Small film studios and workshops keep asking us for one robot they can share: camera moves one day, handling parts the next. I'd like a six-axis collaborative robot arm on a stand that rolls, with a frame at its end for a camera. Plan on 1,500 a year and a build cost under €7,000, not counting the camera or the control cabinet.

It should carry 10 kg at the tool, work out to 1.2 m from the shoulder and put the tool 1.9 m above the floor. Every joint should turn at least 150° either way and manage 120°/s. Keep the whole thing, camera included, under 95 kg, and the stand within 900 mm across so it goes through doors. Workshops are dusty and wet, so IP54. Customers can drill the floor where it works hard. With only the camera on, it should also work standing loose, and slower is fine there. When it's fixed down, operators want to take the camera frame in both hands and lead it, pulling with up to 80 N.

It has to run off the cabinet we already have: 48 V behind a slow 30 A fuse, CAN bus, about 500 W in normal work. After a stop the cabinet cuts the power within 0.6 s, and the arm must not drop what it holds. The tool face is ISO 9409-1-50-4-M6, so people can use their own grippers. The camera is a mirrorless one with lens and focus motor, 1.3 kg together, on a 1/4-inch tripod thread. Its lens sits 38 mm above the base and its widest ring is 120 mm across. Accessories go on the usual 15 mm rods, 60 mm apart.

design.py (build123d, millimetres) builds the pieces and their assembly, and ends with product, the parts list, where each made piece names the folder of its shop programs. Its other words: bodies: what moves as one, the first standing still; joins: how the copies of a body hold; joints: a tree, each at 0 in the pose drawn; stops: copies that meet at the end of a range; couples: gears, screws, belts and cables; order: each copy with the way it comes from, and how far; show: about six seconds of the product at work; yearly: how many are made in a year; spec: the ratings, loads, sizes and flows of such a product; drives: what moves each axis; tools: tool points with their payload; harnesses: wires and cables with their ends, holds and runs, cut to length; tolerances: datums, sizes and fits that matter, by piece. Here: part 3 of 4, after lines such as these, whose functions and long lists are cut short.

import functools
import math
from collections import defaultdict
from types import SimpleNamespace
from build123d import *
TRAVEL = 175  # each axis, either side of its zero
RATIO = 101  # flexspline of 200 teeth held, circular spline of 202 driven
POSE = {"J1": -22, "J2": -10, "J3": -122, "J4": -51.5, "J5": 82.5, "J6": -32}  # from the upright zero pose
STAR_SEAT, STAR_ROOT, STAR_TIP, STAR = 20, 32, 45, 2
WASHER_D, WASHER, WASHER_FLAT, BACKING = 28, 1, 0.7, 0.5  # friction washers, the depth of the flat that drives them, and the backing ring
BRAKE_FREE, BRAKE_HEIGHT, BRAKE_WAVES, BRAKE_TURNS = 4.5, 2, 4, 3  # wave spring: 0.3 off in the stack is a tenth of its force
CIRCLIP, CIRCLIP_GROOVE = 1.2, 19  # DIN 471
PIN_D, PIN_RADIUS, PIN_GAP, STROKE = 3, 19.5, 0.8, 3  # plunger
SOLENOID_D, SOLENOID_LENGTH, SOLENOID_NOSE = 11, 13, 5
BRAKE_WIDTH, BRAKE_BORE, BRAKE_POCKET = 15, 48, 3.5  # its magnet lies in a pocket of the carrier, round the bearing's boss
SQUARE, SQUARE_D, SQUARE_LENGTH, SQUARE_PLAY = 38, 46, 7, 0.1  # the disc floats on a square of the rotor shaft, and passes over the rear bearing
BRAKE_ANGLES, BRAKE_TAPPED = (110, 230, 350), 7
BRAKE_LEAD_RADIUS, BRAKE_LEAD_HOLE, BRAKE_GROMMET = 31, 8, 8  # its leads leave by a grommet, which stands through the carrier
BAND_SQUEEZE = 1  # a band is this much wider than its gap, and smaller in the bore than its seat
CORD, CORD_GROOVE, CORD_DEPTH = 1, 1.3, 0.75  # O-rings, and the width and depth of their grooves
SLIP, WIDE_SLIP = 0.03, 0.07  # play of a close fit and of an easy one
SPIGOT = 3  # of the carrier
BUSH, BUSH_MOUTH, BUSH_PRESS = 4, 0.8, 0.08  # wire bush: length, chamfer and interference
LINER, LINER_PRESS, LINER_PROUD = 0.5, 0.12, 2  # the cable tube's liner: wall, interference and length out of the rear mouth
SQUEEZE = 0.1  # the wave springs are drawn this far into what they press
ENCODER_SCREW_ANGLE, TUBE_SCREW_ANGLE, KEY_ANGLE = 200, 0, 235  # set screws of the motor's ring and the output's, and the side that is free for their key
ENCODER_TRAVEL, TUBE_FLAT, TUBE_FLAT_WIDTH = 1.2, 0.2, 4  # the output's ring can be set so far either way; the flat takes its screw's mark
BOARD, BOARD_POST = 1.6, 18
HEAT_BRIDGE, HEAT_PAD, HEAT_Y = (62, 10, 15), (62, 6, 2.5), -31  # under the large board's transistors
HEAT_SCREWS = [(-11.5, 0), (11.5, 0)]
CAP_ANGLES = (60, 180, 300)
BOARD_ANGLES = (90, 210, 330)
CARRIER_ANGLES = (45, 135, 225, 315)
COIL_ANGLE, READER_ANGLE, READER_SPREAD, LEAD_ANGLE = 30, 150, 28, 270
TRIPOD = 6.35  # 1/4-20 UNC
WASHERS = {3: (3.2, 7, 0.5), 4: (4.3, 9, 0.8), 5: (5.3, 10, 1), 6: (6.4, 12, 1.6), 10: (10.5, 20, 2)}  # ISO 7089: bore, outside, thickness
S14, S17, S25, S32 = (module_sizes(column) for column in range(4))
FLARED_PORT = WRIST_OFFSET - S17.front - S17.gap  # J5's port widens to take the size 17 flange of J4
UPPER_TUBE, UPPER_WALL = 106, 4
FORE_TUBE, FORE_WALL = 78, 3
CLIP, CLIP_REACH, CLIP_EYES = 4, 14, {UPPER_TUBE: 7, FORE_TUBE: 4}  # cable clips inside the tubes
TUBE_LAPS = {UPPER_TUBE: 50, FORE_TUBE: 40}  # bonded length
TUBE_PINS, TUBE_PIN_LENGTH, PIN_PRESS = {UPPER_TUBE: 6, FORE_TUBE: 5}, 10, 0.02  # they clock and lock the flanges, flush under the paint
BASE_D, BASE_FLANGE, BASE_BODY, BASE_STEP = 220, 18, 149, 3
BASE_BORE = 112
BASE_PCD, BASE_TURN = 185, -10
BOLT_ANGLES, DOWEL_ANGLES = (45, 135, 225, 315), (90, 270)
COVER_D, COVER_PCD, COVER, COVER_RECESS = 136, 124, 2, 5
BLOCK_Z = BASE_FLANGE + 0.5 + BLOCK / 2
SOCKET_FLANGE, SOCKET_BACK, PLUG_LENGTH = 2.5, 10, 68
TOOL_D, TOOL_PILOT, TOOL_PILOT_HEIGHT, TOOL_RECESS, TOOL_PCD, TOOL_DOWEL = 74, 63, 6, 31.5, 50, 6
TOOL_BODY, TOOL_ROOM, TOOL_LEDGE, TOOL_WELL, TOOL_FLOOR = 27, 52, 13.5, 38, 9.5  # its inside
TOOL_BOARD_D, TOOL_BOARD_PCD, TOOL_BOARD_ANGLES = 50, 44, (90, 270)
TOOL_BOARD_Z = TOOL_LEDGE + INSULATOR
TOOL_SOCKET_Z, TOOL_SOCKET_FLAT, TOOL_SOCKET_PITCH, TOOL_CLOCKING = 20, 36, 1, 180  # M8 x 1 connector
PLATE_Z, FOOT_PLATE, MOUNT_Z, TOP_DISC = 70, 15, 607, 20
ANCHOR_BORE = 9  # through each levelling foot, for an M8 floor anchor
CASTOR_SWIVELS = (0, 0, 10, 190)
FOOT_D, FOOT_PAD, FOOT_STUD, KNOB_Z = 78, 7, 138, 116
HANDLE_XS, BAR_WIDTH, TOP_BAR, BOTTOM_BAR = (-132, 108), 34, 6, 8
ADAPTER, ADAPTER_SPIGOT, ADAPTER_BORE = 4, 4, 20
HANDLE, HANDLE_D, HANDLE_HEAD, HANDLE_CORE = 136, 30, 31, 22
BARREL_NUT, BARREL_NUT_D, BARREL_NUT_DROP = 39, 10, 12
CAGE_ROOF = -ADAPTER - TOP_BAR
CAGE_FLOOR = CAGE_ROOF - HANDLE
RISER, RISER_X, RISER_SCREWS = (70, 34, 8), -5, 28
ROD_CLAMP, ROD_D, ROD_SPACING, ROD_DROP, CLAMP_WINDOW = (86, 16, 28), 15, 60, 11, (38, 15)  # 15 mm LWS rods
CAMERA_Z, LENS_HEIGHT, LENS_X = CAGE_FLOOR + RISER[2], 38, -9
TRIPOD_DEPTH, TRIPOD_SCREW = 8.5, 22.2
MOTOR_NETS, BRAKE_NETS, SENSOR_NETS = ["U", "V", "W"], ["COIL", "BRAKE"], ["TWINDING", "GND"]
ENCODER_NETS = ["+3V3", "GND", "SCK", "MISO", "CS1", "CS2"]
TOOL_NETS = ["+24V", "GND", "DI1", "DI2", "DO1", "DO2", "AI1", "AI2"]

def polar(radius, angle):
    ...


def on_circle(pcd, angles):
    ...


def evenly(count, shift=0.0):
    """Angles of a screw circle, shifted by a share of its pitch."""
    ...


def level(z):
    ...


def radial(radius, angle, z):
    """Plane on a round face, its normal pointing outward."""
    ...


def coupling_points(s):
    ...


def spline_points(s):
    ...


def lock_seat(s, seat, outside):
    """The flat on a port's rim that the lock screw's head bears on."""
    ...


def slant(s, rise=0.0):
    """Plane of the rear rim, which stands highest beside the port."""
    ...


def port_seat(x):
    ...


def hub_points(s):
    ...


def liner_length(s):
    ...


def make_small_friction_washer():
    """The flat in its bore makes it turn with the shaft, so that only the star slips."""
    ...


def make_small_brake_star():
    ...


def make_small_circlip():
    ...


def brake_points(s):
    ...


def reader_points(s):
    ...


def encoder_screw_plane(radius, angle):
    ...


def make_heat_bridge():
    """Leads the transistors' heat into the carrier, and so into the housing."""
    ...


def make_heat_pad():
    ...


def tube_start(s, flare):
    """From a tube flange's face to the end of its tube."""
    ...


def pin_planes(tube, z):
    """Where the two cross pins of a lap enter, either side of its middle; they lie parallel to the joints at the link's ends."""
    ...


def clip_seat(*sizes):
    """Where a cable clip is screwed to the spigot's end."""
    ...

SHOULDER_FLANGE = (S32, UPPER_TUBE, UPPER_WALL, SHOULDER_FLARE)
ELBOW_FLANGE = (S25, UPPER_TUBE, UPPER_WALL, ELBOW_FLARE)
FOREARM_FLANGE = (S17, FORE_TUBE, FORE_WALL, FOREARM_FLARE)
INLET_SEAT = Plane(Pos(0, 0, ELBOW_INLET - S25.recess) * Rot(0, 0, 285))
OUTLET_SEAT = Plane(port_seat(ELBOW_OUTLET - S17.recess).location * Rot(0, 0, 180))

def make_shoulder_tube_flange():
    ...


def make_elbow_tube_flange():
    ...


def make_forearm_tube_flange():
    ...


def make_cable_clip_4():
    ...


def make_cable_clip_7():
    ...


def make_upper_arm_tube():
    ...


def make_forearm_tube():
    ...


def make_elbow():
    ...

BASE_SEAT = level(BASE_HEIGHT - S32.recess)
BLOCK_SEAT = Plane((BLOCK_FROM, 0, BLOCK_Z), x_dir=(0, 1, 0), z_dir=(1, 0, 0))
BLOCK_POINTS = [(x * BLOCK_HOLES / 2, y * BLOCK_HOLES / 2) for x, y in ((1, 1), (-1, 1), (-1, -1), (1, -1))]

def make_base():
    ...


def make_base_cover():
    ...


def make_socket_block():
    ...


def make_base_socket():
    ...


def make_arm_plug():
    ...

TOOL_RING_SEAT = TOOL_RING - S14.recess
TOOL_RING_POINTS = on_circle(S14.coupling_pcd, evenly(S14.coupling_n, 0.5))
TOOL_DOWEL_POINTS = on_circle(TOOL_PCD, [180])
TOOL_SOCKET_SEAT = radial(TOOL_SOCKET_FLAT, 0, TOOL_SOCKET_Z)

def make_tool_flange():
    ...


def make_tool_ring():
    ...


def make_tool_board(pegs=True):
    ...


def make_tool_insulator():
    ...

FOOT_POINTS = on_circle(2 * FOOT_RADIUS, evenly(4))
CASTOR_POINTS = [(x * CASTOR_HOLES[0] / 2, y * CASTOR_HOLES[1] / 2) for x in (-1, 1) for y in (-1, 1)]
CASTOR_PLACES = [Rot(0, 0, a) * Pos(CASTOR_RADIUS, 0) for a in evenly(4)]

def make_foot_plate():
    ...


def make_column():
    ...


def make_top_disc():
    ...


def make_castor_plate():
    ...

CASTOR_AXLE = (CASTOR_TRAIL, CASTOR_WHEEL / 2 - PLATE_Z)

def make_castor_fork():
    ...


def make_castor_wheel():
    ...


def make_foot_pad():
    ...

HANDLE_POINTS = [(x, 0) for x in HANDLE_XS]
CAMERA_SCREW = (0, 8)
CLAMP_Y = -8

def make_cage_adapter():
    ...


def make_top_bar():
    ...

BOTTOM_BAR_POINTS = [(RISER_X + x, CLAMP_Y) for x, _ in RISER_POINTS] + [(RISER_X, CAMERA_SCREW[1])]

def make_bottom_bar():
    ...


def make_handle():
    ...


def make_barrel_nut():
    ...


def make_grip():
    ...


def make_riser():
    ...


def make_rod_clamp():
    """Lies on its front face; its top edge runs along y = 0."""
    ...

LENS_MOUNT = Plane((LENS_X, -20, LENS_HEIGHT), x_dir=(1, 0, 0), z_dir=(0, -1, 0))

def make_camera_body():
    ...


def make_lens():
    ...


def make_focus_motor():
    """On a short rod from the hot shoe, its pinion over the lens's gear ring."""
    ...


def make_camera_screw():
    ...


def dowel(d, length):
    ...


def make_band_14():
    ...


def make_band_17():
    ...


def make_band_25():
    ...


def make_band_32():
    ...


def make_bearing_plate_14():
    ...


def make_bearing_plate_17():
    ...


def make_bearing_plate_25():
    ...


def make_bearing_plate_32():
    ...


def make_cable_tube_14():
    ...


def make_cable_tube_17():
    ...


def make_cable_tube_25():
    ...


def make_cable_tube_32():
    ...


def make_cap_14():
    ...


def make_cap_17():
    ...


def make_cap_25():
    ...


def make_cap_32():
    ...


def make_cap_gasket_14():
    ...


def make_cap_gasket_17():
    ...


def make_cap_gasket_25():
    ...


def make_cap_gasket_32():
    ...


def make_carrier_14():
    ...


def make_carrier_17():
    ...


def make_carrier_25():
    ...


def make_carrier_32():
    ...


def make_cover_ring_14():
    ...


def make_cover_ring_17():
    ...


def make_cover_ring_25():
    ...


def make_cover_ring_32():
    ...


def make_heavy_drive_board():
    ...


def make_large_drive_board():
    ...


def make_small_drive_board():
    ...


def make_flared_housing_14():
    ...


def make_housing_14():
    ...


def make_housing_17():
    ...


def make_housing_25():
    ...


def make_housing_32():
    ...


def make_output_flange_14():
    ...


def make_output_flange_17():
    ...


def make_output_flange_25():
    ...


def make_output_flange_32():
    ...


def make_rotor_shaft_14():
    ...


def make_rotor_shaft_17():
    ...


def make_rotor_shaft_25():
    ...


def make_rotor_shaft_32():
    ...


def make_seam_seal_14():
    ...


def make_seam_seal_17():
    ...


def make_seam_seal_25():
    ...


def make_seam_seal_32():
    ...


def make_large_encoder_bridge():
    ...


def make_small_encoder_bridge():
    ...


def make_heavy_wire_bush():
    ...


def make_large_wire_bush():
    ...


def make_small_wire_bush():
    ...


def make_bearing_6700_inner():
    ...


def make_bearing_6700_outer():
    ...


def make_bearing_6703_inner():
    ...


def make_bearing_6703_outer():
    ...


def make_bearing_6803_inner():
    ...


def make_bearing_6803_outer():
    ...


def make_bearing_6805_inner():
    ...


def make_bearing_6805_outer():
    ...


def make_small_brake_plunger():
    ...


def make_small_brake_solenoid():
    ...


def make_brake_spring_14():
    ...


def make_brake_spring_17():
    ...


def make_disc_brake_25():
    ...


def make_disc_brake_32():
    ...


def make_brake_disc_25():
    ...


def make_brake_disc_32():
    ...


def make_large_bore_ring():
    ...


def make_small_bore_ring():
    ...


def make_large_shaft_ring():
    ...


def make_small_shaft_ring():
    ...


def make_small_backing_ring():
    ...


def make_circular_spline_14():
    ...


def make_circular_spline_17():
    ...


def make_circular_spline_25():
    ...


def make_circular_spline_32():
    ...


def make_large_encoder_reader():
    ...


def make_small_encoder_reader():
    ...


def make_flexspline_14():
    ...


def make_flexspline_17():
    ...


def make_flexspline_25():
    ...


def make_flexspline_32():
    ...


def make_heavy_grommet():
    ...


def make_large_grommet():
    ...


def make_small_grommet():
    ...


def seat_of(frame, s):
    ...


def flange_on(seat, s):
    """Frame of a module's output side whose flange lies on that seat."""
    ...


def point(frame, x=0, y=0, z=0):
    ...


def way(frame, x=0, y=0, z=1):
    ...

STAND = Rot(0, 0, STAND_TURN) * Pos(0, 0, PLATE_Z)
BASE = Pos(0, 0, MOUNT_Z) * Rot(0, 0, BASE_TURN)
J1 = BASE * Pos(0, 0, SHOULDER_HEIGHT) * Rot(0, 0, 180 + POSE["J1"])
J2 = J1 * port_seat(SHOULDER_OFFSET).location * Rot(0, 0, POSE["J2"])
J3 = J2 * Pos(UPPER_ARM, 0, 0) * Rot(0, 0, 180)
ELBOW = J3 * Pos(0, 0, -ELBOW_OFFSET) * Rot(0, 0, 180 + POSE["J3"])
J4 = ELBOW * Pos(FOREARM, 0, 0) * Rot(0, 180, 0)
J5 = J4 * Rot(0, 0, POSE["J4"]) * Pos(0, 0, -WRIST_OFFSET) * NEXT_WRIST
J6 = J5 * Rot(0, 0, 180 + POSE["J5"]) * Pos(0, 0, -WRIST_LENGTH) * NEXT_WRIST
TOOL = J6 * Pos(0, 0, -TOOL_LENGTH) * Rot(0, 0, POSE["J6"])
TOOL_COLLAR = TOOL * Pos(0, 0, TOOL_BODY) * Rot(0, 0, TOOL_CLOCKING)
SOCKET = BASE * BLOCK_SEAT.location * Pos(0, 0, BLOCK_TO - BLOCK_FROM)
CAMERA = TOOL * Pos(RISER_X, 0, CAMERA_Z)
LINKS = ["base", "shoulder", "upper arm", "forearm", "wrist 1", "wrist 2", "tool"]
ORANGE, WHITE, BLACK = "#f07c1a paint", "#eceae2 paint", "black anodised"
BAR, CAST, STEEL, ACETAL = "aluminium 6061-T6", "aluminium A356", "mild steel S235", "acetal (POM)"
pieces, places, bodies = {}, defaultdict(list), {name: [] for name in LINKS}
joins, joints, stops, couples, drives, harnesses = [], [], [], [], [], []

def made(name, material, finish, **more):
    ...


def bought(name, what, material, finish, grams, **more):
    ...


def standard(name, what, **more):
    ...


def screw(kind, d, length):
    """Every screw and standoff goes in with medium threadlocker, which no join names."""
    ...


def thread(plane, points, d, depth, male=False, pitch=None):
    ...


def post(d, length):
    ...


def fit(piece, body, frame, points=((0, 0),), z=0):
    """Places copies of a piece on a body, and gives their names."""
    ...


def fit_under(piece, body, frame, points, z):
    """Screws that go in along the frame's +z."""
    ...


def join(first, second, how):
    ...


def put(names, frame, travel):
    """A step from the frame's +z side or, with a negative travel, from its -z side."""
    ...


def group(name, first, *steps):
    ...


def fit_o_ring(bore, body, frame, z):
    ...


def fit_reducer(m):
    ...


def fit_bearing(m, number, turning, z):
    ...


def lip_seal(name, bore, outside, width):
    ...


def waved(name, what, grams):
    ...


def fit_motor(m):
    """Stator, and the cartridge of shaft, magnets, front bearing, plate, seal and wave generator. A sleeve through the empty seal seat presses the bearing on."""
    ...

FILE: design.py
def fit_output(m):
    """Output flange with its cover ring and three seals, and the lined cable tube."""
    s, frame, out = m.s, m.frame, m.out_frame
    m.flange = fit(made(f"Output flange {s.size}", BAR, BLACK), m.output, out)
    cover = fit(made(f"Cover ring {s.size}", ACETAL, "black plastic"), m.output, out, z=s.face_z + s.recess + s.band)
    seam = fit(made(f"Seam seal {s.size}", "rubber NBR", "black rubber"), m.output, out, z=s.lip_z)
    seal = fit_under(lip_seal(f"{s.family.title()} tip seal", s.tip_d, s.tip_seal_d, s.seal_width), m.output, out, [(0, 0)], s.spline_z)
    cord = fit_o_ring(s.flange_ring, m.output, out, s.spline_z - CORD_DEPTH / 2)
    free_side = Vector(way(frame, *polar(1, KEY_ANGLE), 0))  # of the hub's four places, the one that turns the flat away from the reader's sleeves
    m.tube_frame = max((out * Rot(0, 0, a) for a in evenly(4)), key=lambda f: free_side.dot(Vector(way(f, *polar(1, TUBE_SCREW_ANGLE), 0))))
    m.tube = fit(made(f"Cable tube {s.size}", BAR, "aluminium"), m.output, m.tube_frame)
    hose = f"PTFE sleeving {s.tube_bore - 2 * LINER:g} x {s.tube_bore}, {liner_length(s)} long"
    sleeve = fit(bought(f"Tube liner {s.size}", hose, "PTFE", "white plastic", s.tube_bore * liner_length(s) / 305), m.output, out, z=s.face_z + BUSH)
    m.bush = fit(made(f"{s.drive} wire bush", ACETAL, "white plastic"), m.output, out, z=s.face_z)
    join(cover + seal, m.flange, "press")
    join(sleeve + m.bush, m.tube, "press")
    reach = liner_length(s) + 10
    return [group(f"{m.name} flange", m.flange, put(cover, frame, -25), *(put(names, frame, 10) for names in (seam, seal, cord))),
            put([f"@{m.name} flange"], frame, -20),
            put(fit_under(screw("Cap", s.screw, s.spline_screw), m.output, out, spline_points(s), s.spline_head_z), frame, -50),
            group(f"{m.name} tube", m.tube, put(m.bush, frame, -15), put(sleeve, frame, reach)), put([f"@{m.name} tube"], frame, -reach),
            put(fit_under(screw("Countersunk", 3, 8), m.output, out, hub_points(s), s.hub_face_z), frame, -15)]


def fit_carrier(m):
    """Rear bearing, its spring, the carrier and its screws. The shaft's tip is still bare, and stands on the press's anvil."""
    s, frame = m.s, m.frame
    inner, outer = fit_bearing(m, s.bearing, m.rotor, s.carrier_z)
    join(inner, m.shaft, "press")
    spring = waved(f"{s.family.title()} preload spring", f"washer for bearing {s.bearing}, 40 N", s.journal / 33)
    return (inner + outer, fit(spring, m.case, frame, z=s.carrier_z + s.bearing_width - SQUEEZE), fit(made(f"Carrier {s.size}", BAR, "aluminium"), m.case, frame),
            fit(screw("Cap", s.screw, s.carrier_screw), m.case, frame, on_circle(s.post_pcd, CARRIER_ANGLES), s.carrier_head_z))


def fit_disc_brake(m):
    """The brake is screwed under the carrier, and goes on and comes off with it. With the cap off, 48 V on its plug frees the joint."""
    s, frame = m.s, m.frame
    unit = (f"spring-applied disc brake {s.brake_d} x {BRAKE_BORE} x {BRAKE_WIDTH}, {s.brake_torque[0]} to {s.brake_torque[1]} N m, 500 J a stop, "
            f"square bore {SQUARE}, coil 48 V, held at half voltage 3.5 W")
    tapped = thread(level(s.magnet_z), brake_points(s), 3, -BRAKE_TAPPED)
    m.coil = fit(bought(f"Disc brake {s.size}", unit, "steel", "zinc steel", 0.87 * s.brake_grams, threads=tapped), m.case, frame)
    disc = fit(bought(f"Brake disc {s.size}", unit, "steel", "blackened steel", 0.13 * s.brake_grams), m.rotor, frame)
    bearing, preload, deck, screws = fit_carrier(m)
    mounting = fit(screw("Countersunk", 3, 12), m.case, frame, brake_points(s), s.deck_z)
    return [group(f"{m.name} carrier", deck, put(m.coil + disc, frame, -20), put(mounting, frame, 20)),
            *(put(names, frame, 80) for names in (bearing, preload, [f"@{m.name} carrier"], screws))]

def fit_pin_brake(m):
    """Star between its friction washers, then the carrier with the solenoid."""
    s, frame = m.s, m.frame
    lining = f"sintered bronze friction washer {STAR_SEAT} x {WASHER_D} x {WASHER}, D bore, dry, friction 0.35"
    washer = bought("Small friction washer", lining, "bronze", "bronze", 3.1)
    rating = f"{STAR_SEAT} x {WASHER_D} x {s.brake_strip}, {BRAKE_TURNS} turns crest to crest, free {BRAKE_FREE}, {s.brake_force} N at {BRAKE_HEIGHT}"
    shim = bought("Small backing ring", f"shim ring DIN 988 {STAR_SEAT} x {WASHER_D} x {BACKING}", "steel", "bright steel", 1.6)
    clip = bought("Small circlip", f"shaft circlip DIN 471 {STAR_SEAT} x {CIRCLIP}", "spring steel", "blackened steel", 2, flexible=True)
    star = fit(made("Small brake star", "spring steel", "blackened steel"), f"{m.name} brake star", frame, z=s.brake_z + WASHER)
    lower, upper = (fit(washer, m.rotor, frame, z=s.brake_z + z) for z in (0, WASHER + STAR))
    wave = fit(waved(f"Brake spring {s.size}", rating, WASHER_D**2 * s.brake_strip / 100), m.rotor, frame, z=s.clip_z - BACKING - BRAKE_HEIGHT - SQUEEZE)
    stack = [lower, star, upper, wave, fit(shim, m.rotor, frame, z=s.clip_z - BACKING), fit(clip, m.rotor, frame, z=s.clip_z)]
    joints.append({"name": f"{m.name} slip", "type": "hinge", "on": m.rotor, "moves": f"{m.name} brake star", "axis": way(frame),
                   "at": point(frame, z=s.brake_z + WASHER + STAR / 2), "holds_by": upper + star})  # the star slips only in a hard stop
    unit = f"tubular pull solenoid {SOLENOID_D} x {SOLENOID_LENGTH}, 48 V for 30 ms, held at 1 W, stroke {STROKE}, with return spring of 0.5 N and headed release tail"
    at, nose = frame * Pos(*polar(PIN_RADIUS, COIL_ANGLE), s.deck_z), thread(Plane.XY, [(0, 0)], SOLENOID_NOSE, -s.carrier - SPIGOT, male=True)
    m.coil = fit(bought("Small brake solenoid", unit, "steel", "nickel", 11, threads=nose), m.case, at)
    pin = fit(bought("Small brake plunger", unit, "hardened steel", "bright steel", 3), f"{m.name} brake pin", at)
    joints.append({"name": f"{m.name} brake", "type": "slide", "on": m.case, "moves": f"{m.name} brake pin", "at": point(at), "axis": way(at, z=-1),
                   "range": [0, STROKE], "holds_by": m.coil + pin})  # the coil holds it in; its own spring throws it between the star's arms
    stops.extend({"joint": f"{m.name} brake", "at": end, "between": pin + m.coil} for end in (0, STROKE))
    return [put(names, frame, 80) for names in (*stack, *fit_carrier(m), m.coil + pin)]


def fit_encoders(m):
    """Motor's ring, reader, output's ring, and the bearing that guides the cable tube beside it. All come off again with their screws."""
    s, frame, kind = m.s, m.frame, m.s.family.title()
    kit = f"dual magnetic encoder kit {s.encoder_d}, absolute, 17 and 20 bit, SPI"

    def fit_ring(name, bore, angle, seat_radius, body, at):
        tapped = thread(encoder_screw_plane(s.encoder_d / 2, angle), [(0, 0)], 2, (bore - s.encoder_d) / 2)
        hub = bought(f"{kind} {name} encoder ring", kit, "steel", "blackened steel", (s.encoder_d**2 - bore**2) / 60, threads=tapped)
        grub = at * encoder_screw_plane(seat_radius + 4, angle).location
        return put(fit(hub, body, at), frame, 60), put(fit(screw("Set", 2, 4), body, grub), grub, 12)

    fast = fit_ring("motor", s.cam_seat, ENCODER_SCREW_ANGLE, (s.cam_seat - SLIP) / 2, m.rotor, frame * Pos(0, 0, s.deck_z + 1))
    slow = fit_ring("output", s.tube_seat, TUBE_SCREW_ANGLE, s.tube_seat / 2 - TUBE_FLAT, m.output, m.tube_frame * Pos(0, 0, s.ring_z))
    m.reader = fit(bought(f"{kind} encoder reader", kit, "FR4", "green plastic", s.encoder_d / 5), m.case, frame, z=s.deck_z)
    inner, outer = fit_bearing(m, s.tube_bearing, m.output, s.bridge_z)  # the tube floats in it
    bridge = fit(made(f"{kind} encoder bridge", BAR, "aluminium"), m.case, frame, z=s.bridge_z)  # it centres itself on the bearing
    screws = fit(screw("Pan", 2.5, 20), m.case, frame, reader_points(s), s.tube_end)
    join(outer, bridge, "glue")
    return [*fast, put(m.reader, frame, 60), *slow, group(f"{m.name} bridge", bridge, put(inner + outer, frame, -10)),
            put([f"@{m.name} bridge"], frame, 60), put(screws, frame, 60)]


def fit_heat_bridge(m):
    at, top = m.frame * Pos(0, HEAT_Y, m.s.deck_z), HEAT_BRIDGE[2]
    bridge = fit(made("Heat bridge", BAR, "aluminium"), m.case, at)
    pad = fit(bought("Heat pad", "self-adhesive thermal gap pad 62 x 6 x 2.5, 6 W/mK", "silicone", "grey rubber", 3), m.case, at, z=top)
    join(pad, bridge, "glue")
    return bridge, fit(screw("Countersunk", 3, 20), m.case, at, HEAT_SCREWS, top), pad


def fit_electronics(m):
    """The drive board and the standoffs of the cap."""
    s, frame, kind = m.s, m.frame, m.s.drive
    holes = on_circle(s.board_pcd, BOARD_ANGLES)
    m.board = fit(made(f"{kind} drive board", "FR4", "green"), m.case, frame, z=s.board_z)
    m.grommet = fit(bought(f"{kind} grommet", f"rubber grommet {s.wire_hole} x {s.board_hole} x {BOARD}", "rubber", "grey rubber", 0.5), m.case, frame, z=s.board_z)
    m.posts = fit(post(3, s.post), m.case, frame, on_circle(s.post_pcd, CAP_ANGLES), s.deck_z)
    below = (*(fit_heat_bridge(m) if s.family == "large" else ()), fit(post(2.5, BOARD_POST), m.case, frame, holes, s.deck_z))
    above = ([f"@{m.name} board"], fit(screw("Pan", 2.5, 6), m.case, frame, holes, s.board_z + BOARD), m.posts)
    lower = lambda parts: [put(names, frame, 60) for names in parts]
    return [*lower(below), group(f"{m.name} board", m.board, put(m.grommet, frame, 10)), *lower(above)]


def fit_module(number, s, frame, seat, housing_name):
    """One joint. J1 and J2 stand on their output flange and turn their housing; the others turn the flange."""
    name, before, after = f"J{number}", LINKS[number - 1], LINKS[number]
    case, output, sense = (after, before, -1) if number < 3 else (before, after, 1)
    m = SimpleNamespace(name=name, s=s, frame=frame, seat=seat, out_frame=flange_on(seat, s), case=case, output=output, rotor=f"{name} rotor")
    m.housing = fit(made(housing_name, CAST, ORANGE), case, frame)
    hinge = {"type": "hinge", "at": point(frame, z=(s.race_z + s.plate_z - s.brim) / 2), "axis": way(frame)}
    # The range is the controller's. Links can meet within it: the folded forearm brings J4 against J2 at 170 degrees.
    joints.append({"name": name, "on": before, "moves": after, **hinge, "range": [-TRAVEL - POSE[name], TRAVEL - POSE[name]]})
    joints.append({"name": m.rotor, "on": case, "moves": m.rotor, **hinge})
    reducer, fit_brake = fit_reducer(m), fit_disc_brake if s.family == "large" else fit_pin_brake
    m.steps = group(name, m.housing, *fit_motor(m), *reducer, *fit_brake(m), *fit_output(m), *fit_encoders(m), *fit_electronics(m))
    couples.append({"follows": m.rotor, "drive": name, "ratio": sense * RATIO, "between": m.cam + m.spline, "unit": True})
    drives.append({"joint": name, "by": m.stator + m.magnets, "rated": s.rated, "peak": s.peak, "speed": s.speed, "brake": True})
    return m


def couple(what, s, seat, body, port_moves=False, outside=None, lock_length=6):
    """Hexagon screws stand loose in the port; the flange passes over their heads and is twisted to the slots' ends. A thin torque spanner
    in the gap draws them to 2.2, 4 or 6.5 kN, at which friction holds 1.7 times the joint's peak or more. Lock screw and band follow."""
    size, shank_thread = f"M{s.screw}x{s.coupling_length}", thread(Plane.XY, [(0, 0)], s.screw, WASHERS[s.screw][2] - s.coupling_length, male=True)
    piece = bought(f"Coupling screw {size}", f"hexagon screw with captive washer ISO 10644 {size}, 8.8", "steel", "blackened steel",
                   s.screw**2 * s.coupling_length / 105, threads=shank_thread)
    screws = put(fit(piece, body, seat, coupling_points(s), s.flange_plate), seat, 25)
    lock, side = lock_seat(s, seat, outside or s.neck).location, -1 if port_moves else 1
    twist = {**put([f"@{what['group']}"], seat, 30 * side), "turn": {"at": point(seat), "axis": way(seat), "angle": -side * s.twist}}
    first = [{**what, "steps": [*what["steps"], screws]}] if port_moves else [screws, what]
    cuff = fit(made(f"Band {s.size}", "rubber NBR", "black rubber"), body, seat, z=s.recess - BAND_SQUEEZE / 2)
    return [*first, twist, put(fit(screw("Cap", s.lock, lock_length), body, lock), lock, 10),
            {"put": cuff, "in_place": "wound"}]  # a closed ring: it waits on the neck and is stretched into its gap


def close(m):
    s, rim = m.s, m.frame * slant(m.s).location
    lid = fit(made(f"Cap {s.size}", "PC-ABS", "black plastic", inside="grey plastic"), m.case, m.frame)
    seal = fit(made(f"Cap gasket {s.size}", "foam", "black rubber"), m.case, rim)
    screws = fit(screw("Cap", 3, 8), m.case, m.frame, on_circle(s.post_pcd, CAP_ANGLES), s.post_z + s.cap_wall)
    return [put(names, m.frame, 60) for names in (seal, lid, screws)]


def fit_tube(name, body, near, far):
    """A link: its tube with a flange bonded into each end and pinned while the glue is wet. The pin holes are reamed through both, dry, in the link's jig,
    and the three stay a set. near and far: the flange's name, sizes and seat."""
    _, (s, across, _, flare), seat = near
    size = f"{TUBE_PINS[across]}x{TUBE_PIN_LENGTH}"
    tube, steps = fit(made(name, "aluminium 6063-T6", ORANGE), body, seat, z=tube_start(s, flare)), []
    clip = bought(f"Cable clip {CLIP_EYES[across]}", f"screw-on cable clip {CLIP_EYES[across]} mm", "PA6", "white plastic", 0.5)
    for piece, sizes, seat in (near, far):
        flange, end = fit(made(piece, BAR, ORANGE), body, seat), seat * clip_seat(*sizes).location
        join(flange, tube, "glue")
        steps += [group(f"{flange[0]} with clip", flange, put(fit(clip, body, end), end, 10), put(fit(screw("Pan", 3, 10), body, end, z=CLIP), end, 15)),
                  put([f"@{flange[0]} with clip"], seat, -70)]
        for plane in pin_planes(across, tube_start(sizes[0], sizes[3]) + TUBE_LAPS[across] / 2):
            pin = fit(standard(f"Dowel {size}", f"ISO2338 {size}", finish=ORANGE), body, seat * plane.location, z=-TUBE_PIN_LENGTH)
            join(pin, flange, "press")
            steps.append(put(pin, seat * plane.location, 15))
    return group(body, tube, *steps)


def fit_pedestal():
    plate = fit(made("Foot plate", STEEL, WHITE), "base", STAND)
    column = fit(made("Column", STEEL, WHITE), "base", STAND, z=FOOT_PLATE)
    disc = fit(made("Top disc", STEEL, WHITE), "base", BASE, z=-TOP_DISC)
    join(plate + disc, column, "weld")  # MIG fillets all round; their beads are not drawn
    steps = [{"put": plate}, put(column, STAND, 20), put(disc, STAND, 20)]
    castor, foot = "swivel castor, top plate 70 x 51, 50 x 20 polyurethane, 50 kg", f"bolt-through levelling foot M16, bore {ANCHOR_BORE}, base {FOOT_D}, with pad"
    for place, swivel in zip(CASTOR_PLACES, CASTOR_SWIVELS):
        top, fork = STAND * place, STAND * place * Rot(0, 0, swivel)
        parts = (fit(bought("Castor plate", castor, "steel", "blackened steel", 70), "base", top)
                 + fit(bought("Castor fork", castor, "steel", "blackened steel", 80), "base", fork)
                 + fit(bought("Castor wheel", castor, "PA6", "dark grey plastic", 35), "base", fork * Pos(CASTOR_AXLE[0], 0, CASTOR_AXLE[1]) * Rot(90, 0, 0)))
        steps.append(put(parts, STAND, -20))
        for side in (-1, 1):  # the screws come in beside the wheel
            screws = fit_under(screw("Hex", 6, 16), "base", top, [p for p in CASTOR_POINTS if p[1] * side > 0], -2)
            steps.append({"put": screws, "path": [[0, 0, -16.5], [120 * v for v in way(top, 0, side, 0)], [0, 0, -60]]})
    floor = STAND * Pos(0, 0, -PLATE_Z)
    stud = bought("Levelling foot", foot, "steel", "chrome", 480, threads=thread(level(FOOT_STUD), [(0, 0)], 16, -90, male=True))
    knob = bought("Star knob", "star knob 63, M16 threaded bush", "PA6-GF30", "black plastic", 75, threads=thread(Plane.XY, [(0, 0)], 16, FOOT_STUD - KNOB_Z))
    for p in FOOT_POINTS:
        steps.append(put(fit(stud, "base", floor, [p]) + fit(bought("Foot pad", foot, "TPU", "#e8601c plastic", 35), "base", floor, [p]), STAND, -80))
    return [*steps, put(fit(knob, "base", floor, FOOT_POINTS, KNOB_Z), STAND, 30)]  # jammed on the studs' ends; they come off against the foot's hexagon


def fit_base():
    """Cover, block and socket are bedded in liquid sealant, which is not drawn."""
    body = fit(made("Base", BAR, BLACK), "base", BASE)
    cover = fit(made("Base cover", "aluminium 5052-H32", BLACK), "base", BASE, z=COVER_RECESS - COVER)
    dowels = fit(standard("Dowel 8x24", "ISO2338 8x24"), "base", BASE, on_circle(BASE_PCD, DOWEL_ANGLES), -12)
    join(dowels, ["Top disc-1"], "press")
    bolts = on_circle(BASE_PCD, BOLT_ANGLES)
    return [put(dowels, BASE, 20),
            group("foot", body, put(cover, BASE, -10),
                  put(fit_under(screw("Pan", 3, 8), "base", BASE, on_circle(COVER_PCD, BOLT_ANGLES), COVER_RECESS - COVER), BASE, -15)),
            put(["@foot"], BASE, 20), put(fit(standard("Washer M10", "ISO7089 M10", finish="blackened steel"), "base", BASE, bolts, BASE_FLANGE), BASE, 50),
            put(fit(screw("Cap", 10, 35), "base", BASE, bolts, BASE_FLANGE + WASHERS[10][2]), BASE, 50)]


def fit_inlet():
    """J1's wires are led out through the base's side and the block, and soldered to the socket before it is screwed on."""
    block = fit(made("Socket block", BAR, BLACK), "base", BASE * BLOCK_SEAT.location)
    connector = "circular power connector M20, 48 V, 2 pins of 40 A and 2 for signals, screened shell: inlet socket and supply plug"
    coupling = lambda male: thread(level(6), [(0, 0)], 20, 10, male)
    socket = fit(bought("Base socket", connector, "zinc", "nickel", 35, threads=coupling(True)), "base", SOCKET)
    return [put(block, SOCKET, 50), put(socket, SOCKET, 20), put(fit(screw("Cap", 3, 45), "base", SOCKET, BLOCK_POINTS, SOCKET_FLANGE), SOCKET, 50),
            put(fit(bought("Arm plug", connector, "zinc", "chrome", 70, threads=coupling(False)), "base", SOCKET), SOCKET, 20)]


def fit_tool_unit():
    flange = fit(made("Tool flange", BAR, BLACK), "tool", TOOL)
    board = fit(made("Tool board", "FR4", "green"), "tool", TOOL, z=TOOL_BOARD_Z)
    film = fit(made("Tool insulator", "PET", "white plastic"), "tool", TOOL, z=TOOL_LEDGE)
    at = TOOL * TOOL_SOCKET_SEAT.location
    socket = bought("Tool socket", "circular connector M8, 8 pins, with dust cap", "brass", "nickel", 9, threads=thread(Plane.XY, [(0, 0)], 8, -8, True, TOOL_SOCKET_PITCH))
    return group("tool unit", flange, put(film, TOOL, 20), put(board, TOOL, 20),
                 put(fit(screw("Pan", 2.5, 6), "tool", TOOL, on_circle(TOOL_BOARD_PCD, TOOL_BOARD_ANGLES), TOOL_BOARD_Z + BOARD), TOOL, 25),
                 put(fit(socket, "tool", at), at, 15), put(fit(made("Tool ring", BAR, BLACK), "tool", TOOL_COLLAR), TOOL, 10),
                 put(fit(screw("Countersunk", 3, 12), "tool", TOOL_COLLAR, TOOL_RING_POINTS, TOOL_RING_SEAT), TOOL, 25))


def fit_cage():
    low = CAGE_FLOOR - BOTTOM_BAR
    bottom = fit(made("Bottom bar", BAR, BLACK), "tool", TOOL, z=low)
    riser = fit(made("Riser", BAR, BLACK), "tool", TOOL, [(RISER_X, 0)], CAGE_FLOOR)
    clamp = fit(made("Rod clamp", BAR, BLACK), "tool", TOOL * Pos(RISER_X, CLAMP_Y + ROD_CLAMP[1] / 2, low) * Rot(90, 0, 0))
    steps = [put(riser, TOOL, 10), put(clamp, TOOL, -10), put(fit(screw("Countersunk", 6, 25), "tool", TOOL, BOTTOM_BAR_POINTS[:2], CAMERA_Z), TOOL, 30)]
    for side, x in zip((-1, 1), HANDLE_XS):
        wing = TOOL * Pos(RISER_X + side * (ROD_CLAMP[0] / 2 + 0.5), CLAMP_Y, low - ROD_DROP) * Rot(0, side * 90, 0)
        knob = bought("Wing screw", "wing screw M4 x 6, plastic grip", "PA6", "black plastic", 3, threads=thread(Plane.XY, [(0, 0)], 4, -6, male=True))
        foot, cross = TOOL * Pos(x, 0, CAGE_FLOOR), TOOL * Pos(x, 0, CAGE_ROOF - BARREL_NUT_DROP) * Rot(0, 90, 0)
        handle, grip = fit(made("Handle", BAR, BLACK), "tool", foot), fit(made("Grip", "rubber NBR", "black rubber"), "tool", foot)
        nut = fit(made("Barrel nut", BAR, "blue anodised"), "tool", cross)
        steps += [put(fit(knob, "tool", wing), wing, 10), group(f"handle {x}", handle, put(grip, TOOL, -HANDLE), put(nut, cross, 45)),
                  put([f"@handle {x}"], TOOL, 10), put(fit_under(screw("Countersunk", 6, 20), "tool", TOOL, [(x, 0)], low), TOOL, -25)]
    steps += [put(fit(made("Top bar", BAR, BLACK), "tool", TOOL, z=CAGE_ROOF), TOOL, 10),
              put(fit(screw("Countersunk", 6, 25), "tool", TOOL, HANDLE_POINTS, -ADAPTER), TOOL, 35)]
    kit = "mirrorless camera with its battery, 17-40 mm lens and focus motor"  # sold apart, and joined by bayonet and hot shoe
    lens = CAMERA * LENS_MOUNT.location
    tripod = bought("Camera screw", "socket cap screw 1/4-20 UNC x 7/8", "steel", "blackened steel", 8, threads=thread(Plane.XY, [(0, 0)], TRIPOD, -TRIPOD_SCREW, male=True))
    part = lambda name, grams, finish="black plastic", material="PC", **more: bought(name, kit, material, finish, grams, **more)
    camera = (fit(part("Camera body", 480, threads=thread(Plane.XY, [CAMERA_SCREW], TRIPOD, TRIPOD_DEPTH)), "tool", CAMERA)
              + fit(part("Lens", 560), "tool", lens) + fit(part("Lens glass", 40, "#20242c plastic", "glass"), "tool", lens) + fit(part("Focus motor", 190), "tool", CAMERA))
    adapter = fit(made("Cage adapter", BAR, BLACK), "tool", TOOL)
    pin = fit(standard("Dowel 6x16", "ISO2338 6x16"), "tool", TOOL, TOOL_DOWEL_POINTS, CAGE_ROOF)
    join(pin, adapter, "press")
    washer = fit_under(standard("Washer M6", "ISO7089 M6", finish="blackened steel"), "tool", TOOL, BOTTOM_BAR_POINTS[2:], low)  # 4.6 of thread in the camera: ISO 1222
    return [group("cage", bottom, *steps), group("adapter", adapter, put(pin, TOOL, 20)), put(["@adapter"], TOOL, -10), put(["@cage"], TOOL, -10),
            put(fit_under(screw("Cap", 6, 18), "tool", TOOL, on_circle(TOOL_PCD, BOLT_ANGLES), CAGE_ROOF), TOOL, -25), put(camera, lens, 100),
            put(washer, TOOL, -35), put(fit_under(tripod, "tool", TOOL, BOTTOM_BAR_POINTS[2:], low - WASHERS[6][2]), TOOL, -35)]


M1 = fit_module(1, S32, J1, BASE * BASE_SEAT.location, "Housing 32")
M2 = fit_module(2, S32, J2, seat_of(J1, S32), "Housing 32")
M3 = fit_module(3, S25, J3, ELBOW * INLET_SEAT.location, "Housing 25")
M4 = fit_module(4, S17, J4, J5 * port_seat(FLARED_PORT - S17.recess).location, "Housing 17")
M5 = fit_module(5, S14, J5, seat_of(J6, S14), "Flared housing 14")
M6 = fit_module(6, S14, J6, TOOL_COLLAR * Pos(0, 0, TOOL_RING_SEAT), "Housing 14")
ARM = (M1, M2, M3, M4, M5, M6)
OUTLET = ELBOW * OUTLET_SEAT.location
upper_arm = fit_tube("Upper arm tube", "upper arm", ("Shoulder tube flange", SHOULDER_FLANGE, seat_of(J2, S32)), ("Elbow tube flange", ELBOW_FLANGE, seat_of(J3, S25)))
forearm = fit_tube("Forearm tube", "forearm", ("Forearm tube flange", FOREARM_FLANGE, OUTLET), ("Forearm tube flange", FOREARM_FLANGE, seat_of(J4, S17)))
order = [
    *fit_pedestal(),
    *fit_base(),
    *couple(M1.steps, S32, M1.seat, "base", outside=BASE_BODY, lock_length=8),
    *fit_inlet(),
    *couple(M2.steps, S32, M2.seat, "shoulder"),
    *couple(upper_arm, S32, seat_of(J2, S32), "upper arm"),
    *couple(M3.steps, S25, seat_of(J3, S25), "upper arm", port_moves=True),
    *couple(group("elbow", fit(made("Elbow", CAST, ORANGE), "forearm", ELBOW)), S25, M3.seat, "forearm", port_moves=True),
    *couple(forearm, S17, OUTLET, "forearm"),
    *couple(M4.steps, S17, seat_of(J4, S17), "forearm", port_moves=True),
    *couple(M5.steps, S17, M4.seat, "wrist 1", port_moves=True),
    *couple(M6.steps, S14, M5.seat, "wrist 2", port_moves=True),
    *couple(fit_tool_unit(), S14, M6.seat, "tool", port_moves=True, outside=TOOL_D),
    *(step for m in ARM for step in close(m)),
    *fit_cage(),
]


# Electrics. The control box, left out with its cable, feeds 48 V and the CAN bus through the arm plug, whose shell earths the arm; its brake resistor
# takes what the motors give back. On the stop button it has the drives ramp down, and its safety timer cuts the 48 V after 0.6 s whatever they do (stop category 1).
# A latch on each drive board shuts off the bridge and drops the brake, without the controller, when the rail goes, the controller resets or a phase of J1 to J3 takes too much current.
#   48 V   control box, 10 A typical and 2 kW for seconds, slow fuse of 30 A: base socket, then from board to board (terminals J1, J2), last the tool board
#          wires up to the elbow bear 37 A, their terminals 32; thinner ones lie behind a fuse of 8 A on the elbow's board, of 6.3 A on each small board and of 1 A on the tool board
#   12 V   each drive board's first converter, 0.6 A: gate drivers
#   3.3 V  each board's second converter, 0.6 A: controller, CAN transceiver, current amplifiers, encoders
#   24 V   the tool board's converter, 0.8 A: tool socket, with two switched outputs of 0.1 A
#   motor     its own board's six MOSFETs, J5: 27 A, 38 A peak at base and shoulder, 15 and 18 A at the elbow, on 41 A terminals; 4.2 and 8.3 A at most in the wrist
#   heat      a thermistor in the winding, socket J9, and one at the MOSFETs: the drive stops the joint at 110 and 100 C, or if either is open or shorted
#   brake     two low-side switches in series on its own board, with freewheel diode and fuse, socket J6: disc brakes pull in at 0.29 A and are chopped to 0.15, wrist pins at 0.5 and 0.1
#   encoders  its own board's SPI, socket J7
#   CAN       one pair, twisted from end to end: sockets J3 and J4 of each drive board, ended by 120 ohms on the tool board, socket J2
# Each joint leaves the bench with its trunk threaded through the cable tube. The free ends pass the neighbour's port, and are put on under its cap.

ARM_WIRE, FOREARM_WIRE, WRIST_WIRE, BUS_WIRE, TORSION = "AWG10", "AWG16", "AWG20", "AWG26", "PTFE flex"
TO_FUSE = "+48V>INLET"
SIGNAL_COLOURS = ["red", "black", "yellow", "green", "blue", "white", "brown", "grey"]
FREE_LENGTHS = {  # run by run
    "J1 motor": [88], "J1 thermistor": [95], "J1 brake leads": [62], "J1 encoders": [65],
    "J2 motor": [88], "J2 thermistor": [95], "J2 brake leads": [62], "J2 encoders": [65],
    "J3 motor": [66], "J3 thermistor": [80], "J3 brake leads": [62], "J3 encoders": [65],
    "J4 motor": [55], "J4 thermistor": [75], "J4 brake leads": [34], "J4 encoders": [50],
    "J5 motor": [55], "J5 thermistor": [75], "J5 brake leads": [34], "J5 encoders": [50],
    "J6 motor": [55], "J6 thermistor": [75], "J6 brake leads": [34], "J6 encoders": [50],
    "Base trunk": [32, 37, 177, 180],
    "Shoulder trunk": [41, 55, 32, 37, 180, 55],
    "Upper arm trunk": [41, 55, 30, 45, 150, 322, 140],
    "Elbow trunk": [33, 37, 148, 100],
    "Forearm trunk": [24, 38, 75, 377, 105],
    "Wrist 1 trunk": [16, 35, 125, 21, 36, 50],
    "Wrist 2 trunk": [16, 35, 114, 21, 36, 33],
    "Tool trunk": [16, 35, 110, 70, 45],
    "Tool leads": [34],
    "Camera lead": [350],
}


def on_board(m, x, y, above):
    return point(m.frame, x, y, m.s.board_z + BOARD + above)


def socket_end(board, ref, **more):
    return {"board": board[0], "ref": ref, **more}


def harness(name, after, ends, holds, runs, **conductors):
    """Each None in a run takes the next of the harness's free lengths."""
    lengths = iter(FREE_LENGTHS[name])
    for run in runs:
        run["via"] = [next(lengths) if item is None else item for item in run["via"]]
    harnesses.append({"name": name, "after": after, "ends": ends, "holds": holds, "runs": runs, **conductors})


def unit_leads(m, name, unit, ref, nets, size, amps, pitch, start, points, **end):
    """The wires that a unit comes with: they leave it side by side, square to the plane start, and rise past the board's edge to their socket."""
    at = m.frame * start.location
    lead = {"on": unit[0], "by": "lead", "at": point(at), "out": way(at), "row": way(at, 0, 1, 0), "pitch": pitch}
    wires = [[net, f"unit.{k}", f"board.{k}", f"{size} {colour}", amps] for k, (net, colour) in enumerate(zip(nets, SIGNAL_COLOURS), 1)]
    harness(f"{m.name} {name}", m.posts[0], {"unit": lead, "board": socket_end(m.board, ref, **end)}, {}, [{"via": ["unit", None, *points, "board"]}], wires=wires)


def wire_module(m):
    s, small, edge = m.s, m.s.family == "small", m.s.board_d / 2
    rising, aside = (s.sleeve_r + s.room_d / 2) / 2 - 0.5, s.way / 2 - 1.6
    winding = radial(s.stator_d / 2 - s.stator_rim, LEAD_ANGLE, s.stack_end + 0.6 * s.winding)
    rise = [point(m.frame, 0, -rising, z) for z in (s.carrier_z, s.deck_z if small else s.board_z - 4)]
    terminal = {} if small else {"out": way(m.frame, 0, -1, 0)}
    unit_leads(m, "motor", m.stator, "J5", MOTOR_NETS, f"{s.motor_wire} {TORSION}", s.motor_amps, 2 if small else 4, winding, rise, **terminal)
    unit_leads(m, "thermistor", m.stator, "J9", SENSOR_NETS, "AWG30 PTFE", 0.01, 0.8, Plane(Pos(aside, 0, 0) * winding.location),
               [*(point(m.frame, aside, -rising - 1.5, z) for z in (s.carrier_z, s.deck_z)), on_board(m, aside, -edge + 1, 5)])
    coil = radial(PIN_RADIUS + SOLENOID_D / 2, COIL_ANGLE, s.deck_z + 9) if small else Plane(Rot(0, 0, COIL_ANGLE) * Pos(BRAKE_LEAD_RADIUS, 0, s.magnet_z + BRAKE_GROMMET))
    unit_leads(m, "brake leads", m.coil, "J6", BRAKE_NETS, "AWG28 silicone", 0.15, 1.2, coil, [on_board(m, *polar(edge - 1, COIL_ANGLE), z) for z in (-2, 7)])
    unit_leads(m, "encoders", m.reader, "J7", ENCODER_NETS, "AWG30 silicone", 0.05, 1, radial(polar(s.reader_radius, READER_SPREAD)[0], READER_ANGLE, s.reader_z + BOARD / 2),
               [on_board(m, *polar(edge - 2, READER_ANGLE), z) for z in (-2, 7)])


def branches(key, board, refs, power, bus, **how):
    """One end of a trunk: from the hold named key, the 48 V pair and the bus pair part for their sockets."""
    ends = {f"{key} power": socket_end(board, refs[0], **how), f"{key} bus": socket_end(board, refs[1], **how)}
    runs = [{"via": [key, None, *power, f"{key} power"]}, {"via": [key, None, *bus, f"{key} bus"], "cover": "twisted"}]
    return SimpleNamespace(ends=ends, runs=runs, holds={}, pins=[f"{end}.{k}" for end in ends for k in (1, 2)], outward=[key])


def through_tube(m):
    """The wires twist along the joint's axis, in the tube's liner, between the board's grommet and the output's bush. They are threaded with the axis at its zero."""
    s = m.s
    arch = [on_board(m, x, 0, above) for x, above in ((-1.5, 6), (-8, 10.5), (-17, 9))] if s.family == "large" else []
    side = branches("grommet", m.board, ("J2", "J4"), arch, [on_board(m, s.bus_at[1][0] / 2, s.bus_at[1][1] / 2, 13)])
    side.ends["grommet power"]["out"] = way(m.frame, 1, 0, 0)
    side.ends["grommet bus"]["fitted_in_place"] = True
    side.holds = {"grommet": {"by": m.grommet[0], "at": on_board(m, 0, 0, -BOARD / 2), "along": way(m.frame)},
                  "bush": {"by": m.bush[0], "at": point(m.frame, z=s.face_z + BUSH / 2), "along": way(m.frame)}}
    side.runs.append({"via": ["grommet", None, "bush"], "cover": "twisted"})
    side.outward = ["bush"]
    return side


def through_port(m, coupled):
    """Once the coupling is closed, the wires come in by the side port and rise past the carrier and the board's edge."""
    s, key = m.s, f"{m.name} port"
    x = (s.sleeve_r + s.room_d / 2) / 2
    side = branches(key, m.board, ("J1", "J3"), [], [on_board(m, s.board_d / 2 - 2, 3, 6)], after=coupled)
    side.holds = {key: {"at": point(m.frame, x, 0, s.deck_z + 6), "along": way(m.frame), "after": coupled}}
    side.outward += [point(m.frame, x, 0, s.carrier_z), point(m.frame, s.seat, 0, 1.5)]
    return side


def at_elbow_plug(side, mate):
    """One half of the plug pair at which the forearm parts from the elbow."""
    ends = {"plug": {"by": "Mini-Fit 2x2", "body": "forearm", "at": point(OUTLET), "out": way(OUTLET, z=side), "row": way(OUTLET, 1, 0, 0),
                     "mates": f"{mate}.plug", "after": "@forearm"}}
    return SimpleNamespace(ends=ends, runs=[], holds={}, pins=[f"plug.{k}" for k in range(1, 5)], outward=["plug"])


def at_base_socket():
    """The loop in the base lets the socket be soldered outside its block."""
    cups = {str(k): point(SOCKET, *p, -SOCKET_BACK) for k, p in enumerate(on_circle(8, BOLT_ANGLES), 1)}
    ends = {"socket": {"on": "Base socket-1", "by": "solder", "at": point(SOCKET, z=-SOCKET_BACK), "out": way(SOCKET, z=-1), "pins": cups}}
    outward = ["socket", point(BASE, BASE_BORE / 2, 0, BLOCK_Z), point(BASE, 20, 30, 25), point(BASE, -8, 22, BASE_FLANGE)]
    return SimpleNamespace(ends=ends, runs=[], holds={}, pins=[f"socket.{k}" for k in cups], outward=outward)


def at_tool_board():
    """Both pairs lie in a loop, long enough to be plugged before the tool unit goes on."""
    loop = lambda *spots: [point(TOOL, x, y, TOOL_BOARD_Z + BOARD + above) for x, y, above in spots]
    side = branches("bush", ["Tool board-1"], ("J1", "J2"), loop((-7, 6, 13), (-4, 16, 11), (10, 16, 8), (14, 5, 5)),
                    loop((-9, 1, 12), (-18, 0, 12), (-19, -8, 14)))
    side.ends["bush power"] = socket_end(["Tool board-1"], "J1", fitted_in_place=True)
    return side


def clip_holds(tube):
    piece = f"Cable clip {CLIP_EYES[tube]}"
    return {f"clip {k}": {"by": f"{piece}-{k}", "at": point(place, -CLIP_REACH, 0, CLIP / 2), "along": way(place)} for k, place in enumerate(places[piece], 1)}


def trunk(name, after, size, amps, near, far, tube=None, plus="+48V"):
    """48 V and the bus from one board to the next."""
    runs, (start, *first), (end, *last) = near.runs + far.runs, near.outward, far.outward
    held = clip_holds(tube) if tube else {}
    if held:
        a, b = held
        runs += [{"via": via, "cover": "twisted"} for via in ([start, None, *first, a], [a, None, b], [end, None, *last, b])]
    elif start != end:
        runs.append({"via": [start, None, *first, *last[::-1], end], "cover": "twisted"})
    kinds = ((plus, f"{size} red", amps), ("GND", f"{size} black", amps), ("CANH", f"{BUS_WIRE} white", 0.05), ("CANL", f"{BUS_WIRE} blue", 0.05))
    wires = [[net, a, b, f"{wire} {TORSION}", load] for (net, wire, load), a, b in zip(kinds, near.pins, far.pins)]
    harness(name, after, near.ends | far.ends, near.holds | far.holds | held, runs, wires=wires)

def tool_leads():
    seat, top = TOOL * TOOL_SOCKET_SEAT.location, TOOL_BOARD_Z + BOARD
    cups = {str(k): point(seat, *p, -8) for k, p in enumerate(on_circle(3.4, evenly(8)), 1)}
    ends = {"socket": {"on": "Tool socket-1", "by": "lead", "at": point(seat, z=-8), "out": way(seat, z=-1), "pins": cups},
            "board": socket_end(["Tool board-1"], "J3", fitted_in_place=True)}
    wires = [[net, f"socket.{k}", f"board.{k}", f"AWG28 {colour} silicone", 0.8 if k < 3 else 0.1] for k, (net, colour) in enumerate(zip(TOOL_NETS, SIGNAL_COLOURS), 1)]
    harness("Tool leads", "Tool socket-1", ends, {}, [{"via": ["socket", None, point(TOOL, 15, -3, top + 10), "board"]}], wires=wires)


def camera_lead():
    ends = {"camera": {"on": "Camera body-1", "by": "lead", "at": point(CAMERA, -58, -20, 0.5), "out": way(CAMERA, z=-1)},
            "motor": {"on": "Focus motor-1", "by": "lead", "at": point(CAMERA, 47, -69, 108), "out": way(CAMERA, 1, 0, 0)}}
    loop = [point(CAMERA, *p) for p in ((-58, -24, -40), (-25, -26, -58), (40, -26, -50), (72, -30, 10), (76, -55, 85))]
    harness("Camera lead", "Camera body-1", ends, {}, [{"via": ["camera", None, *loop, "motor"]}],
            cables=[{"kind": "USB cable", "d": 3, "from": "camera", "to": "motor", "amps": 1}])


for module in ARM:
    wire_module(module)
trunk("Base trunk", M1.posts[0], ARM_WIRE, 29, at_base_socket(), through_tube(M1))
trunk("Shoulder trunk", M2.posts[0], ARM_WIRE, 24, through_port(M1, "@J2"), through_tube(M2))
trunk("Upper arm trunk", upper_arm["steps"][-1]["put"][0], ARM_WIRE, 18, through_port(M2, "@upper arm"), through_port(M3, "@J3"), UPPER_TUBE)
trunk("Elbow trunk", M3.posts[0], FOREARM_WIRE, 6, through_tube(M3), at_elbow_plug(-1, "Forearm trunk"), plus="ONWARD")
trunk("Forearm trunk", forearm["steps"][-1]["put"][0], FOREARM_WIRE, 6, at_elbow_plug(1, "Elbow trunk"), through_port(M4, "@J4"), FORE_TUBE, plus="ONWARD>INLET")
trunk("Wrist 1 trunk", M4.posts[0], WRIST_WIRE, 4, through_tube(M4), through_port(M5, "@J5"), plus=TO_FUSE)
trunk("Wrist 2 trunk", M5.posts[0], WRIST_WIRE, 3, through_tube(M5), through_port(M6, "@J6"), plus=TO_FUSE)
trunk("Tool trunk", M6.posts[0], WRIST_WIRE, 0.5, through_tube(M6), at_tool_board(), plus=TO_FUSE)
tool_leads()
camera_lead()


def copies(name, piece):
    return [place * piece for place in places[name]]


if __name__ == "__main__":
    assembly = Compound(children=[
        *copies("Band 14", make_band_14()),  # Band 14
        *copies("Band 17", make_band_17()),  # Band 17
        *copies("Band 25", make_band_25()),  # Band 25
        *copies("Band 32", make_band_32()),  # Band 32
        *copies("Barrel nut", make_barrel_nut()),  # Barrel nut
        *copies("Base", make_base()),  # Base
        *copies("Base cover", make_base_cover()),  # Base cover
        *copies("Bearing plate 14", make_bearing_plate_14()),  # Bearing plate 14
        *copies("Bearing plate 17", make_bearing_plate_17()),  # Bearing plate 17
        *copies("Bearing plate 25", make_bearing_plate_25()),  # Bearing plate 25
        *copies("Bearing plate 32", make_bearing_plate_32()),  # Bearing plate 32
        *copies("Bottom bar", make_bottom_bar()),  # Bottom bar
        *copies("Small brake star", make_small_brake_star()),  # Small brake star
        *copies("Cable tube 14", make_cable_tube_14()),  # Cable tube 14
        *copies("Cable tube 17", make_cable_tube_17()),  # Cable tube 17
        *copies("Cable tube 25", make_cable_tube_25()),  # Cable tube 25
        *copies("Cable tube 32", make_cable_tube_32()),  # Cable tube 32
        *copies("Cage adapter", make_cage_adapter()),  # Cage adapter
        *copies("Cap 14", make_cap_14()),  # Cap 14
        *copies("Cap 17", make_cap_17()),  # Cap 17
        *copies("Cap 25", make_cap_25()),  # Cap 25
        *copies("Cap 32", make_cap_32()),  # Cap 32
        *copies("Cap gasket 14", make_cap_gasket_14()),  # Cap gasket 14
        *copies("Cap gasket 17", make_cap_gasket_17()),  # Cap gasket 17
        *copies("Cap gasket 25", make_cap_gasket_25()),  # Cap gasket 25
        *copies("Cap gasket 32", make_cap_gasket_32()),  # Cap gasket 32
        *copies("Carrier 14", make_carrier_14()),  # Carrier 14
        *copies("Carrier 17", make_carrier_17()),  # Carrier 17
        *copies("Carrier 25", make_carrier_25()),  # Carrier 25
        *copies("Carrier 32", make_carrier_32()),  # Carrier 32
        *copies("Column", make_column()),  # Column
        *copies("Cover ring 14", make_cover_ring_14()),  # Cover ring 14
        *copies("Cover ring 17", make_cover_ring_17()),  # Cover ring 17
        *copies("Cover ring 25", make_cover_ring_25()),  # Cover ring 25
        *copies("Cover ring 32", make_cover_ring_32()),  # Cover ring 32
        *copies("Heavy drive board", make_heavy_drive_board()),  # Heavy drive board
        *copies("Large drive board", make_large_drive_board()),  # Large drive board
        *copies("Small drive board", make_small_drive_board()),  # Small drive board
        *copies("Elbow", make_elbow()),  # Elbow
        *copies("Elbow tube flange", make_elbow_tube_flange()),  # Elbow tube flange
        *copies("Flared housing 14", make_flared_housing_14()),  # Flared housing 14
        *copies("Foot plate", make_foot_plate()),  # Foot plate
        *copies("Forearm tube", make_forearm_tube()),  # Forearm tube
        *copies("Forearm tube flange", make_forearm_tube_flange()),  # Forearm tube flange
        *copies("Grip", make_grip()),  # Grip
        *copies("Handle", make_handle()),  # Handle
        *copies("Heat bridge", make_heat_bridge()),  # Heat bridge
        *copies("Housing 14", make_housing_14()),  # Housing 14
        *copies("Housing 17", make_housing_17()),  # Housing 17
        *copies("Housing 25", make_housing_25()),  # Housing 25
        *copies("Housing 32", make_housing_32()),  # Housing 32
        *copies("Output flange 14", make_output_flange_14()),  # Output flange 14
        *copies("Output flange 17", make_output_flange_17()),  # Output flange 17
        *copies("Output flange 25", make_output_flange_25()),  # Output flange 25
        *copies("Output flange 32", make_output_flange_32()),  # Output flange 32
        *copies("Riser", make_riser()),  # Riser
        *copies("Rod clamp", make_rod_clamp()),  # Rod clamp
        *copies("Rotor shaft 14", make_rotor_shaft_14()),  # Rotor shaft 14
        *copies("Rotor shaft 17", make_rotor_shaft_17()),  # Rotor shaft 17
        *copies("Rotor shaft 25", make_rotor_shaft_25()),  # Rotor shaft 25
        *copies("Rotor shaft 32", make_rotor_shaft_32()),  # Rotor shaft 32
        *copies("Seam seal 14", make_seam_seal_14()),  # Seam seal 14
        *copies("Seam seal 17", make_seam_seal_17()),  # Seam seal 17
        *copies("Seam seal 25", make_seam_seal_25()),  # Seam seal 25
        *copies("Seam seal 32", make_seam_seal_32()),  # Seam seal 32
        *copies("Shoulder tube flange", make_shoulder_tube_flange()),  # Shoulder tube flange
        *copies("Socket block", make_socket_block()),  # Socket block
        *copies("Tool board", make_tool_board()),  # Tool board
        *copies("Tool flange", make_tool_flange()),  # Tool flange
        *copies("Tool insulator", make_tool_insulator()),  # Tool insulator
        *copies("Tool ring", make_tool_ring()),  # Tool ring
        *copies("Top bar", make_top_bar()),  # Top bar
        *copies("Top disc", make_top_disc()),  # Top disc
        *copies("Large encoder bridge", make_large_encoder_bridge()),  # Large encoder bridge
        *copies("Small encoder bridge", make_small_encoder_bridge()),  # Small encoder bridge
        *copies("Upper arm tube", make_upper_arm_tube()),  # Upper arm tube
        *copies("Heavy wire bush", make_heavy_wire_bush()),  # Heavy wire bush
        *copies("Large wire bush", make_large_wire_bush()),  # Large wire bush
        *copies("Small wire bush", make_small_wire_bush()),  # Small wire bush
        *copies("Arm plug", make_arm_plug()),  # Arm plug
        *copies("Small backing ring", make_small_backing_ring()),  # Small backing ring
        *copies("Base socket", make_base_socket()),  # Base socket
        *copies("Bearing 6700 inner", make_bearing_6700_inner()),  # Bearing 6700 inner
        *copies("Bearing 6700 outer", make_bearing_6700_outer()),  # Bearing 6700 outer
        *copies("Bearing 6703 inner", make_bearing_6703_inner()),  # Bearing 6703 inner
        *copies("Bearing 6703 outer", make_bearing_6703_outer()),  # Bearing 6703 outer
        *copies("Bearing 6803 inner", make_bearing_6803_inner()),  # Bearing 6803 inner
        *copies("Bearing 6803 outer", make_bearing_6803_outer()),  # Bearing 6803 outer
        *copies("Bearing 6805 inner", make_bearing_6805_inner()),  # Bearing 6805 inner
        *copies("Bearing 6805 outer", make_bearing_6805_outer()),  # Bearing 6805 outer
        *copies("Small brake plunger", make_small_brake_plunger()),  # Small brake plunger
        *copies("Small brake solenoid", make_small_brake_solenoid()),  # Small brake solenoid
        *copies("Brake spring 14", make_brake_spring_14()),  # Brake spring 14
        *copies("Brake spring 17", make_brake_spring_17()),  # Brake spring 17
        *copies("Disc brake 25", make_disc_brake_25()),  # Disc brake 25
        *copies("Disc brake 32", make_disc_brake_32()),  # Disc brake 32
        *copies("Brake disc 25", make_brake_disc_25()),  # Brake disc 25
        *copies("Brake disc 32", make_brake_disc_32()),  # Brake disc 32
        *copies("Large bore ring", make_large_bore_ring()),  # Large bore ring
        *copies("Small bore ring", make_small_bore_ring()),  # Small bore ring
        *copies("Large shaft ring", make_large_shaft_ring()),  # Large shaft ring
        *copies("Small shaft ring", make_small_shaft_ring()),  # Small shaft ring
        *copies("Cable clip 4", make_cable_clip_4()),  # Cable clip 4
        *copies("Cable clip 7", make_cable_clip_7()),  # Cable clip 7
        *copies("Camera body", make_camera_body()),  # Camera body
        *copies("Camera screw", make_camera_screw()),  # Camera screw
        *copies("Castor fork", make_castor_fork()),  # Castor fork
        *copies("Castor plate", make_castor_plate()),  # Castor plate
        *copies("Castor wheel", make_castor_wheel()),  # Castor wheel
        *copies("Small circlip", make_small_circlip()),  # Small circlip
        *copies("Circular spline 14", make_circular_spline_14()),  # Circular spline 14
        *copies("Circular spline 17", make_circular_spline_17()),  # Circular spline 17
        *copies("Circular spline 25", make_circular_spline_25()),  # Circular spline 25
        *copies("Circular spline 32", make_circular_spline_32()),  # Circular spline 32
        *copies("Dowel 5x10", dowel(5, 10)),  # Dowel 5x10
        *copies("Dowel 6x10", dowel(6, 10)),  # Dowel 6x10
        *copies("Dowel 6x16", dowel(6, 16)),  # Dowel 6x16
        *copies("Dowel 8x24", dowel(8, 24)),  # Dowel 8x24
        *copies("Large encoder reader", make_large_encoder_reader()),  # Large encoder reader
        *copies("Small encoder reader", make_small_encoder_reader()),  # Small encoder reader
        *copies("Flexspline 14", make_flexspline_14()),  # Flexspline 14
        *copies("Flexspline 17", make_flexspline_17()),  # Flexspline 17
        *copies("Flexspline 25", make_flexspline_25()),  # Flexspline 25
        *copies("Flexspline 32", make_flexspline_32()),  # Flexspline 32
        *copies("Focus motor", make_focus_motor()),  # Focus motor
        *copies("Foot pad", make_foot_pad()),  # Foot pad
        *copies("Small friction washer", make_small_friction_washer()),  # Small friction washer
        *copies("Heavy grommet", make_heavy_grommet()),  # Heavy grommet
        *copies("Large grommet", make_large_grommet()),  # Large grommet
        *copies("Small grommet", make_small_grommet()),  # Small grommet
        *copies("Heat pad", make_heat_pad()),  # Heat pad
        *copies("Lens", make_lens()),  # Lens
